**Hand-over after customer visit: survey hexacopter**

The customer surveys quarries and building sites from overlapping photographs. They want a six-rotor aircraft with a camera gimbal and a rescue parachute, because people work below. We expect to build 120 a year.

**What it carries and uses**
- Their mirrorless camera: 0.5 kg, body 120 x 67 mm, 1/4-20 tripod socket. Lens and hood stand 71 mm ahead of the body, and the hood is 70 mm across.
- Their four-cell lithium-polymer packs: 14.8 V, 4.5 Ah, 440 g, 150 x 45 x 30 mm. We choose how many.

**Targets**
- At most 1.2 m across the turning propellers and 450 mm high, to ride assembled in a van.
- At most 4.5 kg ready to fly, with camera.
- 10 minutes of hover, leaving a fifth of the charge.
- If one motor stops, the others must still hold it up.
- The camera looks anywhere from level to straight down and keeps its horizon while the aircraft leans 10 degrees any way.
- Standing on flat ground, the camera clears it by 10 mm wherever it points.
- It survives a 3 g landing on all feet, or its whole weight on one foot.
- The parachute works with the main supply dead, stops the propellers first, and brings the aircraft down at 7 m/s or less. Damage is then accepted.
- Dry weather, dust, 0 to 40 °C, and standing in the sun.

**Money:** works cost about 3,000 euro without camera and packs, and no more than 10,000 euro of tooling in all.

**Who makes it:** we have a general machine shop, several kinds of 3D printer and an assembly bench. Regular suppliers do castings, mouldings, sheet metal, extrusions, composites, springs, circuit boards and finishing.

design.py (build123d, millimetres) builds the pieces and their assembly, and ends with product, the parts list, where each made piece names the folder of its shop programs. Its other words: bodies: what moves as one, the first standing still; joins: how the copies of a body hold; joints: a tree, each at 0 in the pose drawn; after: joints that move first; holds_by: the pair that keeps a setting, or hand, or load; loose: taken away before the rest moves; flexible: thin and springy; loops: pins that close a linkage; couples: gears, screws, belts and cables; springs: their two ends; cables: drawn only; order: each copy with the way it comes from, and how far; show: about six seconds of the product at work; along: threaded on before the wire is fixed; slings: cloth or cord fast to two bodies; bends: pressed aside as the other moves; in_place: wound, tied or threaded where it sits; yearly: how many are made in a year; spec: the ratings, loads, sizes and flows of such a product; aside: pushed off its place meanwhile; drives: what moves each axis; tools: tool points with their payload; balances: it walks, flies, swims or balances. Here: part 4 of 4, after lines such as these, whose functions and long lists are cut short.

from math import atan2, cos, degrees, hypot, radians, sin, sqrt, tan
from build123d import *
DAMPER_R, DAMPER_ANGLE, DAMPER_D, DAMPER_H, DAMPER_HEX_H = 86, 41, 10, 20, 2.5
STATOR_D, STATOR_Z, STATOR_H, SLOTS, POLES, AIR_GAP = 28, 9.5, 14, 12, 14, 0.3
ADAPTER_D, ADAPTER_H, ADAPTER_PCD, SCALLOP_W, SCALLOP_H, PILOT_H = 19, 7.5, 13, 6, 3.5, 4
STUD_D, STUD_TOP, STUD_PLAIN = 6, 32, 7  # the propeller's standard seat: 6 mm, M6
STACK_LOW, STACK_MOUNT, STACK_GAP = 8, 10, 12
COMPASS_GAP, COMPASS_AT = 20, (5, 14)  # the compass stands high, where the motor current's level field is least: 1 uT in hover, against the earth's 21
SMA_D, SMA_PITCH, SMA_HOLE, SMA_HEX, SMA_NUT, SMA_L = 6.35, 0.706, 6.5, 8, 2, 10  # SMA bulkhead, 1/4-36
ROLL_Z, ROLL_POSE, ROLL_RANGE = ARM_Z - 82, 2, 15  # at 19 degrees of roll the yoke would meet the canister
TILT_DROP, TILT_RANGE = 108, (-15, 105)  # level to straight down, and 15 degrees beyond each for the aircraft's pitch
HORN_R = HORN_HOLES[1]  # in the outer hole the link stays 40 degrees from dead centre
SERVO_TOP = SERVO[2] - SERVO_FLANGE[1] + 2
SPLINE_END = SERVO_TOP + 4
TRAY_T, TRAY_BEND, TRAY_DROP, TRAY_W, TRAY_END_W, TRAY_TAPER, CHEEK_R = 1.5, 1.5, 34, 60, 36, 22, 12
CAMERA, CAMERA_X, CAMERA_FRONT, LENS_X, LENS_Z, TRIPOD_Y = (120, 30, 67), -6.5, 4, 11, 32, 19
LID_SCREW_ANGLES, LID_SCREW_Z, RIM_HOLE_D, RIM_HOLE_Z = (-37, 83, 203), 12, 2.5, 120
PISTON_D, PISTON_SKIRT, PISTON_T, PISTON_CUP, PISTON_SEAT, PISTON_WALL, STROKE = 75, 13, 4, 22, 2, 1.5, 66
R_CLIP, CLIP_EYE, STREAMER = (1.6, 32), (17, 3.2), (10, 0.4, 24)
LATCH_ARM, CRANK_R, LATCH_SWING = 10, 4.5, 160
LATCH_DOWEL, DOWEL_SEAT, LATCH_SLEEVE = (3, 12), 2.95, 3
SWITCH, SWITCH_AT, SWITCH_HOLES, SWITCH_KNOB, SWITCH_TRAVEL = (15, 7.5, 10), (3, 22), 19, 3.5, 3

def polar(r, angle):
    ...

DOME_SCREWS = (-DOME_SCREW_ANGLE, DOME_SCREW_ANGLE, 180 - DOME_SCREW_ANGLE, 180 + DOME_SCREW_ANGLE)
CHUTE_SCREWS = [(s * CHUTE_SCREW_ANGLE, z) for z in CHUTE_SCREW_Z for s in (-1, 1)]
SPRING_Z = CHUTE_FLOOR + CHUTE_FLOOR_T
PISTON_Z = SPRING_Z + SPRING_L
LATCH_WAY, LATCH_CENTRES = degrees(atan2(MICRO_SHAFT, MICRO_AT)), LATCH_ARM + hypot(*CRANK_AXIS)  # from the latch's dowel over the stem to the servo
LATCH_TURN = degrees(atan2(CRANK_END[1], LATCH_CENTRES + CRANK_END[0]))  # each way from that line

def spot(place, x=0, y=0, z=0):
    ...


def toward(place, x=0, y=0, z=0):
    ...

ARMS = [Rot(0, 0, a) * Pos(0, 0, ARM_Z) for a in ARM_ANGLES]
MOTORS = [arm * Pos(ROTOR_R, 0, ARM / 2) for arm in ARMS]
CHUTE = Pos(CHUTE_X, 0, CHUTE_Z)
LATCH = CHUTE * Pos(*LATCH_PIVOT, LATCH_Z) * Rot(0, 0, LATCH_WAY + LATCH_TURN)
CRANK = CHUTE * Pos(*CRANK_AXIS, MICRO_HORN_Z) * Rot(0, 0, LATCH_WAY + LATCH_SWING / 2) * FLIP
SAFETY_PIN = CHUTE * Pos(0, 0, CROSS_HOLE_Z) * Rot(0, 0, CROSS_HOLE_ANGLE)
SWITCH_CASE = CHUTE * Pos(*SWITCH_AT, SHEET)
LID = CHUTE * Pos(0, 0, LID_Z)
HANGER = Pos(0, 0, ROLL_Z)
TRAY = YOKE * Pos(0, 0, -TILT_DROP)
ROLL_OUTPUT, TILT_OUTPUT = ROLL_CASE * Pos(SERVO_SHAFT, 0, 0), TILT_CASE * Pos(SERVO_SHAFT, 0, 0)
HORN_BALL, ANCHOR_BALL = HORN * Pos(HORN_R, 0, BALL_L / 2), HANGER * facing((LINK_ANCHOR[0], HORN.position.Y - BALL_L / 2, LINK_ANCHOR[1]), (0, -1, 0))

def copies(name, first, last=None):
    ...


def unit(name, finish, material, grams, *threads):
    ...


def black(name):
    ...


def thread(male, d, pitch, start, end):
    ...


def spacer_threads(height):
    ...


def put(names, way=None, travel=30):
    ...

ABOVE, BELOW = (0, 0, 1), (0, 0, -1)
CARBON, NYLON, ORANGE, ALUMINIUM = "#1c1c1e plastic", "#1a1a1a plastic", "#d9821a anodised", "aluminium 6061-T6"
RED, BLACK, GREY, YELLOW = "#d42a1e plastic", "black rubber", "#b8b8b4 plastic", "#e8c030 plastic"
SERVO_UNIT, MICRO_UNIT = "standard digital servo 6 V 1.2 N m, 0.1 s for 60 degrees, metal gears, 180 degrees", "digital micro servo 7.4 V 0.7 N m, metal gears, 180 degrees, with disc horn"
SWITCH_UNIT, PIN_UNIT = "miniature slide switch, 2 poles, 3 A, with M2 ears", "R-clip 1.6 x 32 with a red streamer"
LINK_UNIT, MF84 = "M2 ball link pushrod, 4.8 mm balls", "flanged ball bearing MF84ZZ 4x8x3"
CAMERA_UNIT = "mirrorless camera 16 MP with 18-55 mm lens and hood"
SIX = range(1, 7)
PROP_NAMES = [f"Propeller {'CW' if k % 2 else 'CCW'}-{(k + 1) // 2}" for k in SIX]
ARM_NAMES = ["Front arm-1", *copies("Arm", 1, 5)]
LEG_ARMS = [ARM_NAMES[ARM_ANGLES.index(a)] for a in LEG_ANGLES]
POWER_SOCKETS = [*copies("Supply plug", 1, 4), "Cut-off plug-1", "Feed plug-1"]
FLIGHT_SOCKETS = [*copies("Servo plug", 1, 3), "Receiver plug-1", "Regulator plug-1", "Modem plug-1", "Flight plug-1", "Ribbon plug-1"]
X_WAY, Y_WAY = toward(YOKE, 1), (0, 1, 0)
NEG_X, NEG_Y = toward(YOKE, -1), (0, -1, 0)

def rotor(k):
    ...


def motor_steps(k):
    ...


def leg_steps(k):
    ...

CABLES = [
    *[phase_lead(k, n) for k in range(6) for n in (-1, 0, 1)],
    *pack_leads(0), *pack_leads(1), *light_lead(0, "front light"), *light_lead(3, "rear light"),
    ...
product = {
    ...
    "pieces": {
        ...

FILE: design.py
        "Prop adapter": unit("bolt-on propeller adapter for 35 mm outrunners, M6", "aluminium", "aluminium", 6.5, thread(True, STUD_D, 1, (0, 0, ADAPTER_H + STUD_PLAIN), (0, 0, STUD_TOP))),
        "Prop washer": unit("propeller washer 6 x 20 x 2.5", "aluminium", "aluminium", 1.7),
        "Propeller CW": unit("carbon propeller 13 x 6.5 inch, clockwise, 6 mm bore, balanced", CARBON, "carbon fibre", 23),
        "Propeller CCW": unit("carbon propeller 13 x 6.5 inch, anticlockwise, 6 mm bore, balanced", CARBON, "carbon fibre", 23),
        "Gimbal bearing outer": unit(MF84, "steel", "steel", 0.5), "Gimbal bearing inner": unit(MF84, "steel", "steel", 0.2),
        "Roll clip": {"bought": "DIN6799 3.2"},
        "Servo case": unit(SERVO_UNIT, "#202020 plastic", "PA6", 50),
        "Servo output": unit(SERVO_UNIT, "brass", "steel", 1.8, thread(False, 3, 0.5, (0, 0, SPLINE_END), (0, 0, SPLINE_END - 7))),
        "Servo horn": unit("servo horn 25T, 24 mm", "aluminium", "aluminium", 2, thread(False, 2, 0.4, (HORN_R, 0, 0), (HORN_R, 0, -2.5))),
        "Servo pulley": unit("timing pulley HTD 3M, 18 teeth, 25T servo spline", "black paint", "aluminium", 4.5),
        "Tilt belt": unit("timing belt HTD 162-3M-6", "#d8d8d0 plastic", "rubber", 2),
        "Roll link": unit(LINK_UNIT, "white plastic", "PA6", 2), "Link ball": unit(LINK_UNIT, "brass", "brass", 0.4),
        "Latch servo case": unit(MICRO_UNIT, "#202020 plastic", "PA6", 18),
        "Latch servo output": unit(MICRO_UNIT, "aluminium", "aluminium", 1.5, *[thread(False, 2, 0.4, (s * CRANK_R, 0, 0), (s * CRANK_R, 0, -3)) for s in (-1, 1)]),
        "Release switch": unit(SWITCH_UNIT, "steel", "steel", 2, *[thread(False, 2, 0.4, (s * SWITCH_HOLES / 2, 0, 0), (s * SWITCH_HOLES / 2, 0, 1.2)) for s in (-1, 1)]),
        "Switch knob": unit(SWITCH_UNIT, "black plastic", "PA6", 0.1),
        "Safety pin": {**unit(PIN_UNIT, "stainless steel", "spring steel", 1.1), "flexible": True}, "Pin streamer": unit(PIN_UNIT, "#d42a1e fabric", "fabric", 0.2),
        "Charging socket": {"bought": "JACK 5.5x2.1"}, "Socket nut": {"bought": "ISO4035 M8x1"}, "Latch dowel": {"bought": "ISO2338 3x12"},
        "Battery pack": unit("lithium-polymer battery pack 4S 14.8 V 4500 mAh 30C with balance lead", "#1588e0 plastic", "PVC", 440),
        "Lead bush": unit("oval grommet for an 18 x 7 slot in 1 mm sheet", "black rubber", "rubber EPDM", 0.1),
        "Hub grommet": unit("open grommet for a 42 hole in 2 mm sheet", "black rubber", "rubber EPDM", 1),
        "Rim spacer": unit("spacer sleeve 3.2 x 5 x 10", "black anodised", "aluminium", 0.3),
        "Safety cord": unit("braided aramid cord 2 mm, with two stopper knots", "black fabric", "fabric", 0.3),
        "Piston cord": unit("braided nylon cord 2 mm, with two stopper knots", "white fabric", "fabric", 0.5),
        "Piston washer": unit("large washer ISO 7093 M3, 9 x 0.8", "stainless steel", "steel", 0.35),
        "Pack pad": unit("self-adhesive non-slip silicone pad 58 x 30 x 1.5", "black rubber", "silicone", 3),
        "Cable tie": unit("cable tie 2.5 x 100", NYLON, "PA6", 0.3),
        "Rim foam": unit("self-adhesive foam tape 5 x 1.5", "black rubber", "foam", 0.3),
        "Latch sleeve": unit("spacer sleeve 2.1 x 3 x 3", "brass", "brass", 0.1),
        "Pack strap": unit("hook-and-loop strap 20 x 250", "black fabric", "fabric", 4),
        "Pack plug": unit("XT60 plug and socket 60 A", "#f0b030 plastic", "PA6", 7),
        "Damper": unit("rubber bobbin mount 10 x 20, M3 male-female, hexagon end plates", "black rubber", "rubber NR", 3.5, *spacer_threads(DAMPER_H)),
        "Board mount": unit("rubber bobbin mount 8 x 10, M3 male-female", "black rubber", "rubber NR", 1.5, *spacer_threads(STACK_MOUNT)),
        "Low spacer": unit("nylon spacer M3 x 8, male-female", NYLON, "PA6", 0.3, *spacer_threads(STACK_LOW)),
        "Stack spacer": unit("nylon spacer M3 x 12, male-female", NYLON, "PA6", 0.4, *spacer_threads(STACK_GAP)),
        "Tall spacer": unit("nylon spacer M3 x 20, male-female", NYLON, "PA6", 0.6, *spacer_threads(COMPASS_GAP)),
        "Solder post": unit("board-to-board solder pin 2 mm, 5 mm collar, 30 A", "brass", "brass", 0.5),
        "Bus header": unit("pin header 1 x 3, 2.54 mm, 5 mm stack", "black plastic", "PA6", 0.3),
        "Phase plug": unit("bullet plug 3.5 mm 40 A with board socket, sleeved", "brass", "brass", 1.1),
        "Supply plug": unit("JST PH plug and side-entry socket, 2 poles, 2 A", "white plastic", "PA6", 0.4),
        "Receiver plug": unit("JST PH plug and side-entry socket, 3 poles, 2 A", "white plastic", "PA6", 0.5),
        "Regulator plug": unit("JST PH plug and side-entry socket, 4 poles, 2 A", "white plastic", "PA6", 0.6),
        "Cut-off plug": unit("JST GH plug and side-entry socket, 3 poles, 1 A", "white plastic", "PA6", 0.18),
        "Modem plug": unit("JST GH plug and side-entry socket, 4 poles, 1 A", "white plastic", "PA6", 0.2),
        "Flight plug": unit("JST GH plug and side-entry socket, 6 poles, 1 A", "white plastic", "PA6", 0.3),
        "Feed plug": unit("JST GH plug and upright socket, 6 poles, 1 A", "white plastic", "PA6", 0.3),
        "Ribbon plug": unit("JST GH plug and upright socket, 5 poles, 1 A", "white plastic", "PA6", 0.25),
        "Servo plug": unit("servo plug on a right-angle header 1 x 3, 2.54 mm, 3 A", "black plastic", "PA6", 0.5),
        "Aerial socket": unit("SMA bulkhead socket on a coaxial lead", "brass", "brass", 2.5, thread(True, SMA_D, SMA_PITCH, (0, 0, 0), (0, 0, -SMA_L))),
        "Aerial nut": unit("SMA bulkhead nut 1/4-36", "brass", "brass", 0.4, thread(False, SMA_D, SMA_PITCH, (0, 0, 0), (0, 0, -SMA_NUT))),
        "Modem aerial": unit("half-wave whip antenna 868 MHz, SMA", "black plastic", "PVC", 5, thread(False, SMA_D, SMA_PITCH, (0, 0, 4.5), (0, 0, 0))),
        "Video aerial": unit("stub antenna 5.8 GHz, SMA", "black plastic", "PVC", 4, thread(False, SMA_D, SMA_PITCH, (0, 0, 4.5), (0, 0, 0))),
        "Capacitor": unit("electrolytic capacitor 680 uF 25 V, low ESR, 10 x 19", "#303030 plastic", "aluminium", 2.5),
        "Patch antenna": unit("ceramic GPS patch antenna 25 x 25 x 4", "#e6c3a0 plastic", "ceramic", 9),
        "Receiver": unit("radio receiver 2.4 GHz with telemetry, 8 channels, 5 V", "#30221a plastic", "PC", 12),
        "Telemetry modem": unit("telemetry radio modem 868 MHz, 5 V 0.5 W", "#2050a0 plastic", "PVC", 14),
        "Servo regulator": unit("switching regulator 6 V 5 A, 7 to 25 V in", "#208040 plastic", "PVC", 12),
        "Video sender": unit("video transmitter 5.8 GHz 25 mW, 7 to 24 V", "#303030 plastic", "PVC", 16),
        "Front light": unit("red LED strip 14.8 V 1 W in shrink sleeve, 100 long", "#e8c8d0 plastic", "PVC", 5),
        "Rear light": unit("blue LED strip 14.8 V 1 W in shrink sleeve, 150 long", "#c8c8e4 plastic", "PVC", 7),
        "Release plug": unit("3-pole plug and socket, keyed, 3 A", RED, "PA6", 0.6),
        "Camera": unit(CAMERA_UNIT, "#18181a plastic", "PC", 290, thread(False, 6.35, 1.27, (0, 0, 0), (0, 0, 6.5))),
        "Lens": unit(CAMERA_UNIT, "aluminium", "aluminium", 175), "Lens hood": unit(CAMERA_UNIT, "#141414 plastic", "PC", 20), "Front glass": unit(CAMERA_UNIT, "#10141c plastic", "glass", 10),
        "Camera screw": unit("tripod screw 1/4-20 x 6.5", "stainless steel", "steel", 6, thread(True, 6.35, 1.27, (0, 0, 0), (0, 0, -6.5))),
        "Shutter trigger": unit("infrared shutter trigger for servo signal, 6 V", "#2a2ad8 plastic", "PVC", 4),
        "Video converter": unit("HDMI to composite video converter, 6 V 1 W", "white plastic", "ABS", 14),
        "Video plug": unit("mini HDMI angle plug", "black plastic", "PVC", 4),
        "Release receiver": unit("radio receiver 2.4 GHz, 7.4 V, with a servo output, a 5 V switch output and a wire aerial", "#303030 plastic", "PVC", 5),
        "Release cell": unit("lithium-polymer battery 2S 7.4 V 200 mAh with protection, balancer and thermistor", "#b0b0b8 plastic", "PVC", 12),
        "Canopy": unit("parachute canopy 2 m2, ripstop nylon, with lines", "#f07818 fabric", "fabric", 110),
        "Rubber band": unit("rubber band 60 x 1.6", "#ded6b8 rubber", "rubber NR", 0.5),
        "Bridle knot": unit("braided aramid cord 2.5 mm, noose and knot", "#f59a28 fabric", "fabric", 1),
        "Riser knot": unit("braided aramid cord 2.5 mm, knot", "#f59a28 fabric", "fabric", 0.3),
        **{name: black("ISO7380 M3x20") for name in ("Hub bolt", "Damper screw")},
        **{name: black("ISO7380 M3x16") for name in ("Motor screw", "Clamp bolt")},
        "Servo screw": black("ISO7380 M3x10"), "Piston screw": black("ISO7380 M3x12"), "Lead clamp bolt": black("ISO7380 M3x30"),
        **{name: black("ISO7380 M2.5x8") for name in ("Yoke screw", "Pulley screw")},
        "Pivot screw": black("ISO7045 M2.5x12"), "Pivot nut": black("ISO10511 M2.5"), "Journal screw": black("ISO7045 M2.5x4"),
        **{name: black("ISO10511 M3") for name in ("Hub nut", "Clamp nut", "Hanger nut", "Servo nut", "Bracket nut", "Lead clamp nut")},
        **{name: black("ISO4032 M3") for name in ("Spacer nut", "Lanyard nut")},
        **{name: black("TAPPING 2.2x6.5") for name in ("Dome screw", "Latch servo screw", "Cover screw")},
        **{name: {"bought": "ISO7045 M3x6"} for name in ("Stack screw", "Spline screw")},
        "Bracket bolt": black("ISO7380 M3x25"), "Roof screw": black("ISO7380 M3x8"), "Shelf screw": black("ISO4762 M3x8"), "Hanger screw": black("ISO4762 M3x12"),
        "Adapter screw": {"bought": "ISO4762 M2.5x10"}, "Prop nut": black("ISO10511 M6"),
        "Horn ball screw": black("ISO4762 M2x10"), "Anchor ball screw": black("ISO4762 M2x16"), "Anchor nut": {"bought": "ISO4032 M2"},
        "Saddle screw": black("TAPPING 2.9x9.5"), "Latch screw": {"bought": "ISO7045 M2x6"}, "Switch screw": {"bought": "ISO7045 M2x4"}, "Lanyard screw": {"bought": "ISO7045 M3x4"},
    },
    "bodies": {
        "frame": ["Hub plate-1"],
        **{f"rotor {k}": rotor(k) for k in SIX},
        "yoke": [*copies("Yoke plate", 1, 2), "Roll block-1", *copies("Pivot block", 1, 2), *copies("Spacer block", 1, 2), *copies("Yoke screw", 1, 16), *copies("Gimbal bearing outer", 1, 4),
                 *copies("Servo case", 1, 2), *copies("Servo screw", 1, 8), *copies("Servo nut", 1, 4), "Tilt belt-1", "Cable tie-1"],
        "horn": ["Servo output-1", "Servo horn-1", "Spline screw-1", "Link ball-1", "Horn ball screw-1"],
        "link": ["Roll link-1"],
        "servo pulley": ["Servo output-2", "Servo pulley-1", "Spline screw-2"],
        "tray": ["Camera tray-1", "Tilt pulley-1", *copies("Pulley screw", 1, 3), "Pivot pin-1", "Pivot stub-1", "Pivot screw-1", "Pivot nut-1", "Journal screw-1", *copies("Gimbal bearing inner", 3, 4),
                 "Camera-1", "Lens-1", "Lens hood-1", "Front glass-1", "Camera screw-1", "Shutter trigger-1", "Video converter-1", "Video plug-1"],
        "crank": ["Latch servo output-1", "Latch sleeve-1", "Latch screw-1"],
        "latch": ["Latch-1"],
        "switch": ["Switch knob-1"],
        "safety pin": ["Safety pin-1", "Pin streamer-1"],
        "piston": ["Piston-1", "Piston stem-1", "Piston washer-1", "Piston screw-1", "Canopy-1"],
        "cap": ["Canister cap-1", *copies("Lanyard screw", 1, 3), *copies("Lanyard nut", 1, 3)],
    },
    "joins": [
        *[[f"Gimbal bearing outer-{n}", block, "press"] for n, block in enumerate(("Roll block-1", "Roll block-1", "Pivot block-1", "Pivot block-2"), 1)],
        ["Latch dowel-1", "Canister base-1", "press"],
        *[[f"Leg clamp-{n}", LEG_ARMS[(n - 1) // 2], "clamp"] for n in range(1, 9)],
        *[[f"Solder post-{n}", board, "solder"] for n in range(1, 19) for board in ("Power board-1", f"Speed controller-{(n + 2) // 3}")],
        *[[f"Bus header-{k}", board, "solder"] for k in SIX for board in ("Power board-1", f"Speed controller-{k}")],
        *[[f"Capacitor-{k}", f"Speed controller-{k}", "solder"] for k in SIX], ["Patch antenna-1", "Satellite board-1", "glue"],
        *[[f"Phase plug-{n}", f"Speed controller-{(n + 2) // 3}", "solder"] for n in range(1, 19)],
        *[[name, "Power board-1", "solder"] for name in POWER_SOCKETS], *[[name, "Flight board-1", "solder"] for name in FLIGHT_SOCKETS],
        ["Ribbon plug-2", "Navigation board-1", "solder"], ["Ribbon plug-3", "Navigation board-1", "solder"], ["Ribbon plug-4", "Satellite board-1", "solder"],
        ["Front light-1", "Front arm-1", "glue"], ["Rear light-1", "Arm-3", "glue"], ["Receiver-1", "Pack guard-1", "glue"],
        *[[name, "Cage roof-1", "glue"] for name in ("Telemetry modem-1", "Servo regulator-1", "Video sender-1")],
        *[[name, "Canister base-1", "glue"] for name in ("Release receiver-1", "Release cell-1")],
        *[[name, "Camera-1", "glue"] for name in ("Shutter trigger-1", "Video converter-1")],
        ["Video plug-1", "Camera-1", "press"],  # held by the socket's springs and pulled out by hand
        *[[f"Pack strap-{k}", name, "tie"] for k in (1, 2) for name in (f"Battery pack-{k}", "Cage shelf-1")],
        *[[f"Pack pad-{k}", "Cage shelf-1", "glue"] for k in (1, 2)], ["Cable tie-1", "Yoke plate-1", "tie"],
        *[[f"Rubber band-{k}", "Canister-1", "tie"] for k in (1, 2)], ["Bridle knot-1", "Front arm-1", "tie"],  # the bands are only stretched on
        ["Canopy-1", "Piston-1", "rests"], ["Rim foam-1", "Canister-1", "glue"],
    ],
    "joints": [
        *[{"name": f"rotor {k}", "type": "hinge", "on": "frame", "moves": f"rotor {k}", "at": spot(MOTORS[k - 1], z=STATOR_Z), "axis": [0, 0, -1 if k % 2 else 1]} for k in SIX],
        {"name": "roll", "type": "hinge", "on": "frame", "moves": "yoke", "at": spot(HANGER), "axis": [0, 1, 0], "range": [-ROLL_RANGE - ROLL_POSE, ROLL_RANGE - ROLL_POSE]},
        {"name": "roll servo", "type": "hinge", "on": "yoke", "moves": "horn", "at": spot(ROLL_OUTPUT, z=SERVO_TOP), "axis": [0, 1, 0]},
        {"name": "roll link", "type": "hinge", "on": "horn", "moves": "link", "at": spot(HORN_BALL), "axis": [0, 1, 0]},  # a ball joint that works in one plane
        {"name": "tilt", "type": "hinge", "on": "yoke", "moves": "tray", "at": spot(TRAY), "axis": X_WAY, "range": list(TILT_RANGE)},
        {"name": "tilt servo", "type": "hinge", "on": "yoke", "moves": "servo pulley", "at": spot(TILT_OUTPUT, z=SERVO_TOP), "axis": X_WAY},
        {"name": "latch", "type": "hinge", "on": "frame", "moves": "crank", "at": spot(CRANK), "axis": [0, 0, -1], "range": [0, LATCH_SWING]},
        {"name": "latch lever", "type": "hinge", "on": "frame", "moves": "latch", "at": spot(LATCH), "axis": [0, 0, -1]},
        {"name": "release switch", "type": "slide", "on": "frame", "moves": "switch", "at": spot(SWITCH_CASE), "axis": [1, 0, 0], "range": [0, SWITCH_TRAVEL],
         "holds_by": ["Release switch-1", "Switch knob-1"]},
        {"name": "safety pin", "type": "slide", "on": "frame", "moves": "safety pin", "at": spot(SAFETY_PIN), "axis": toward(SAFETY_PIN, 1), "range": [0, R_CLIP[1]], "loose": True},
        {"name": "eject", "type": "slide", "on": "frame", "moves": "piston", "at": spot(CHUTE, z=PISTON_Z), "axis": [0, 0, 1], "range": [0, STROKE], "after": {"latch": LATCH_SWING},
         "holds_by": ["Latch-1", "Piston stem-1"]},
        {"name": "cap", "type": "slide", "on": "frame", "moves": "cap", "at": spot(LID), "axis": [0, 0, 1], "range": [0, 100], "loose": True},  # sticks on the rim's foam until the canopy pushes it off
    ],
    "loops": [{"between": ["link", "frame"], "at": spot(ANCHOR_BALL), "axis": [0, 1, 0]},  # a ball joint too
              {"between": ["latch", "crank"], "type": "slot", "at": spot(CRANK, CRANK_R, 0, LATCH_SLEEVE / 2), "axis": [0, 0, 1], "along": toward(LATCH, 1)}],
    "couples": [{"follows": "tilt servo", "drive": "tilt", "between": ["Servo pulley-1", "Tilt pulley-1"], "belt": "Tilt belt-1"}],
    "springs": [{"copy": "Ejector spring-1", "from": ["frame", spot(CHUTE, z=SPRING_Z)], "to": ["piston", spot(CHUTE, z=PISTON_Z)]}],
    "bends": [["Safety pin-1", "Piston stem-1"]],
    "slings": [[f"Piston cord-{k}", "frame", "piston"] for k in (1, 2)],
    "drives": [  # at the controllers' 20 A limit each rotor gives 12 N, nearly twice what it carries in hover
        *[{"joint": f"rotor {k}", "by": [f"Stator-{k}", f"Magnet ring-{k}"], "rated": 0.15, "peak": 0.24, "speed": 48000} for k in SIX],
        {"joint": "roll", "by": ["Servo case-1", "Servo output-1"], "rated": 1.3, "peak": 3.3, "speed": 120},
        {"joint": "tilt", "by": ["Servo case-2", "Servo output-2"], "rated": 0.6, "peak": 1.6, "speed": 250},
        {"joint": "latch", "by": ["Latch servo case-1", "Latch servo output-1"], "rated": 0.3, "peak": 0.7, "speed": 500},
    ],
    "tools": [{"on": "Camera tray-1", "at": spot(TRAY, LENS_X, CAMERA_FRONT - 7, LENS_Z - TRAY_DROP), "payload_kg": 0.5}],
    "balances": True,
    "cables": CABLES,

    "order": [  # every screw in a metal thread without a lock nut goes in with threadlocker
        put("Hub plate-1"), put("Hub grommet-1", ABOVE, 10), put(ARM_NAMES, ABOVE), put(copies("Bracket block", 1, 2), ABOVE), *[put(f"Arm insert-{k}", toward(ARMS[k - 1], -1), 32) for k in SIX],
        *[put(f"Arm insert-{k + 6}", toward(ARMS[k - 1], 1), 32) for k in SIX], *[put(f"Lead bush-{k}", toward(ARMS[k - 1], y=1), 10) for k in SIX], put(copies("Rim block", 1, 4), ABOVE),
        put(copies("Rim spacer", 1, 12), ABOVE),
        {"group": "upper plate", "steps": [put("Hub plate-2"), put("Hub grommet-2", ABOVE, 10), put(copies("Low spacer", 1, 4), ABOVE), put(copies("Spacer nut", 1, 4), BELOW)]},
        put("@upper plate", ABOVE), put(copies("Hub bolt", 1, 18), ABOVE), put(copies("Hub nut", 1, 18), BELOW),
        *[step for k in range(1, 5) for step in leg_steps(k)], put("Front light-1", NEG_Y, 170), put("Rear light-1", Y_WAY, 220), put(copies("Lead bush", 7, 12), BELOW, 10),
        *[step for k in SIX for step in motor_steps(k)],
        {"group": "launcher", "steps": [
            put("Canister base-1"), put(["Latch servo case-1"], ABOVE, 40), put("Latch servo output-1", BELOW), put(copies("Latch servo screw", 1, 2), ABOVE, 40),
            put("Latch-1", (*polar(-1, LATCH_WAY), 0), 62), put("Latch dowel-1", BELOW, 15), put("Latch sleeve-1", BELOW, 15), put("Latch screw-1", BELOW, 15),
            put(["Release receiver-1", "Release cell-1"], BELOW),
            {"group": "cover", "steps": [put("Canister cover-1"), put(["Release switch-1", "Switch knob-1"], ABOVE), put(copies("Switch screw", 1, 2), BELOW), put("Charging socket-1", BELOW),
                                         put("Socket nut-1", ABOVE)]},
            put("@cover", BELOW, 20), put(copies("Cover screw", 1, 3), BELOW, 15), put("Canister-1", ABOVE, 50), put("Canister bracket-1", (1, 0, 0)),
            *[put(f"Saddle screw-{n}", (*polar(1, a), 0), 15) for n, (a, z) in enumerate(CHUTE_SCREWS, 1)], put("Ejector spring-1", ABOVE, 120),
            {"group": "piston", "steps": [put("Piston-1"), put("Piston stem-1", BELOW), put("Piston washer-1", ABOVE), put("Piston screw-1", ABOVE)]},
            {**put("@piston", ABOVE, 145), "aside": {"Latch-1": toward(LATCH, y=-2 * polar(LATCH_ARM, LATCH_TURN)[1])}},  # the latch stands open
            put(["Safety pin-1", "Pin streamer-1"], toward(SAFETY_PIN, 1), 20),
            {"put": copies("Piston cord", 1, 2), "in_place": "tied"}]},  # knotted under the floor before the cover goes on, and on the piston once it is pinned
        put("@launcher", BELOW, 170), put(copies("Bracket bolt", 1, 2), ABOVE), put(copies("Bracket nut", 1, 2), BELOW),
        put("Lead clamp-1", BELOW), put(copies("Lead clamp bolt", 1, 2), ABOVE, 35), put("Lead clamp-2", BELOW), put(copies("Lead clamp nut", 1, 2), BELOW),
        put(copies("Damper", 1, 4), BELOW), put(copies("Damper screw", 1, 4), ABOVE),
        {"group": "roof", "steps": [put("Cage roof-1"), put(copies("Cage post", 5, 6), BELOW), put(copies("Roof screw", 1, 2), ABOVE),
                                    put(["Telemetry modem-1", "Servo regulator-1", "Video sender-1"], ABOVE)]},
        put("@roof", BELOW, 60), put(copies("Cage post", 1, 4), BELOW), {"put": copies("Safety cord", 1, 2), "in_place": "tied"}, put([*copies("Pack guard", 1, 2), "Pack stop-1"], BELOW),
        {"group": "shelf", "steps": [put("Cage shelf-1"), put("Roll hanger-1", BELOW), put(copies("Hanger screw", 1, 3), ABOVE), put(copies("Hanger nut", 1, 3), BELOW),
                                     put(copies("Pack pad", 1, 2), ABOVE), put(copies("Aerial socket", 1, 2), ABOVE), put(copies("Aerial nut", 1, 2), BELOW)]},
        put("@shelf", BELOW), put(copies("Shelf screw", 1, 6), BELOW), put("Receiver-1", NEG_Y),
        {"group": "power", "steps": [put("Power board-1"), put([*POWER_SOCKETS, *copies("Solder post", 1, 18), *copies("Bus header", 1, 6)], ABOVE), put(copies("Speed controller", 1, 6), ABOVE),
                                     put(copies("Capacitor", 1, 6), ABOVE), put(copies("Phase plug", 1, 18), BELOW)]},
        put("@power", ABOVE), put(copies("Board mount", 1, 4), ABOVE), {"group": "flight", "steps": [put("Flight board-1"), put(FLIGHT_SOCKETS, ABOVE)]}, put("@flight", ABOVE),
        put(copies("Tall spacer", 1, 4), ABOVE), {"group": "navigation", "steps": [put("Navigation board-1"), put(copies("Ribbon plug", 2, 3), ABOVE)]}, put("@navigation", ABOVE),
        put(copies("Stack spacer", 1, 4), ABOVE), {"group": "satellite", "steps": [put("Satellite board-1"), put(["Patch antenna-1", "Ribbon plug-4"], ABOVE)]}, put("@satellite", ABOVE),
        put(copies("Stack screw", 1, 4), ABOVE),
        {"group": "gimbal", "steps": [
            put("Camera tray-1"), put("Tilt pulley-1", X_WAY), put(copies("Pulley screw", 1, 3), NEG_X, 15), put("Pivot pin-1", X_WAY),
            {"group": "left pivot", "steps": [put("Pivot block-1"), put(["Gimbal bearing outer-3", "Gimbal bearing inner-3"], NEG_X), put("Pivot stub-1", X_WAY), put("Pivot screw-1", NEG_X)]},
            put("@left pivot", NEG_X), put("Pivot nut-1", X_WAY, 15),
            {"group": "right pivot", "steps": [put("Pivot block-2"), put(["Gimbal bearing outer-4", "Gimbal bearing inner-4"], X_WAY), put("Spacer block-2", ABOVE),
                                               put(["Servo case-2", "Servo output-2"], X_WAY), put(copies("Servo screw", 5, 8), X_WAY), put("Servo pulley-1", NEG_X), put("Spline screw-2", NEG_X),
                                               put("Tilt belt-1", NEG_X, 15)]},
            put("@right pivot", X_WAY), put("Journal screw-1", X_WAY),
            {"group": "front plate", "steps": [
                put("Yoke plate-1"), put(["Servo case-1", "Servo output-1"], NEG_Y, 40), put(copies("Servo screw", 1, 4), NEG_Y), put(copies("Servo nut", 1, 4), Y_WAY, 40),
                put("Servo horn-1", NEG_Y), put("Spline screw-1", NEG_Y),
                {"group": "roll block", "steps": [put("Roll block-1"), put(["Gimbal bearing outer-1", "Gimbal bearing inner-1"], NEG_Y), put(["Gimbal bearing outer-2", "Gimbal bearing inner-2"], Y_WAY)]},
                put("@roll block", Y_WAY), put("Spacer block-1", Y_WAY), put(["Yoke screw-3", "Yoke screw-7", "Yoke screw-8"], NEG_Y)]},
            put("@front plate", NEG_Y, 60), put([f"Yoke screw-{n}" for n in (1, 2, 4, 5, 6)], NEG_Y), put("Yoke plate-2", Y_WAY), put(copies("Yoke screw", 9, 16), Y_WAY)]},
        put("@gimbal", BELOW, 40), put("Roll pin-1", NEG_Y, 40), put(copies("Roll clip", 1, 2), (-1, 0, 0), 12),
        put(["Roll link-1", "Link ball-1", "Link ball-2"], NEG_Y), put(["Horn ball screw-1", "Anchor ball screw-1"], NEG_Y), put("Anchor nut-1", Y_WAY, 5),
        {"group": "camera", "steps": [put(["Camera-1", "Lens-1", "Lens hood-1", "Front glass-1"]), put(["Shutter trigger-1", "Video converter-1"], toward(TRAY, z=1)), put("Video plug-1", X_WAY)]},
        put("@camera", NEG_Y, 80), put("Camera screw-1", toward(TRAY, z=-1), 12), {"put": ["Cable tie-1"], "in_place": "tied"}, put(["Modem aerial-1", "Video aerial-1"], BELOW, 10),
        put(copies("Battery pack", 1, 2), (1, 0, 0), 160), {"put": copies("Pack strap", 1, 2), "in_place": "threaded"}, put([*copies("Pack plug", 1, 2), "Release plug-1"], BELOW, 10),
        put("Dome-1", ABOVE, 80), *[put(f"Dome screw-{n}", (*polar(1, a), 0), 10) for n, a in enumerate(DOME_SCREWS, 1)],
        put("Rim foam-1", ABOVE, 10), put("Canopy-1", ABOVE, 100),
        {"group": "cap", "steps": [put("Canister cap-1"), *[step for n, a in enumerate(LID_SCREW_ANGLES, 1) for step in (put(f"Lanyard screw-{n}", (*polar(1, a), 0), 10), put(f"Lanyard nut-{n}", (*polar(-1, a), 0), 10))]]},
        put("@cap", ABOVE), {"put": [*copies("Rubber band", 1, 2), "Bridle knot-1", "Riser knot-1"], "in_place": "tied"},
        put(PROP_NAMES, ABOVE), put(copies("Prop washer", 1, 6), ABOVE), put(copies("Prop nut", 1, 6), ABOVE),
    ],
    "show": [
        {"move": {"safety pin": R_CLIP[1]}, "seconds": 0.3},
        {"move": {f"rotor {k}": 720 for k in SIX}, "seconds": 0.8},
        {"move": {**{f"rotor {k}": 2160 for k in SIX}, "roll": ROLL_RANGE - ROLL_POSE, "tilt": TILT_RANGE[0]}, "seconds": 1, "steady": True},
        {"move": {**{f"rotor {k}": 3600 for k in SIX}, "roll": -ROLL_RANGE - ROLL_POSE, "tilt": 45}, "seconds": 1.1, "steady": True},
        {"move": {**{f"rotor {k}": 5040 for k in SIX}, "roll": -ROLL_POSE, "tilt": TILT_RANGE[1]}, "seconds": 1, "steady": True},
        {"move": {**{f"rotor {k}": 6480 for k in SIX}, "roll": 0, "tilt": 0}, "seconds": 1.2},
        {"move": {"latch": LATCH_SWING}, "seconds": 0.4},
        {"move": {"eject": STROKE, "cap": STROKE}, "seconds": 0.5},
    ],
    "spec": {"grams": 3800, "volts": 14.8,
             "work": [{"drive": "latch", "by": "motor", "out": "latch lever", "travel": round(2 * LATCH_TURN), "newtons": 700, "rated": 300}]},  # the latch's friction under the cocked spring
}
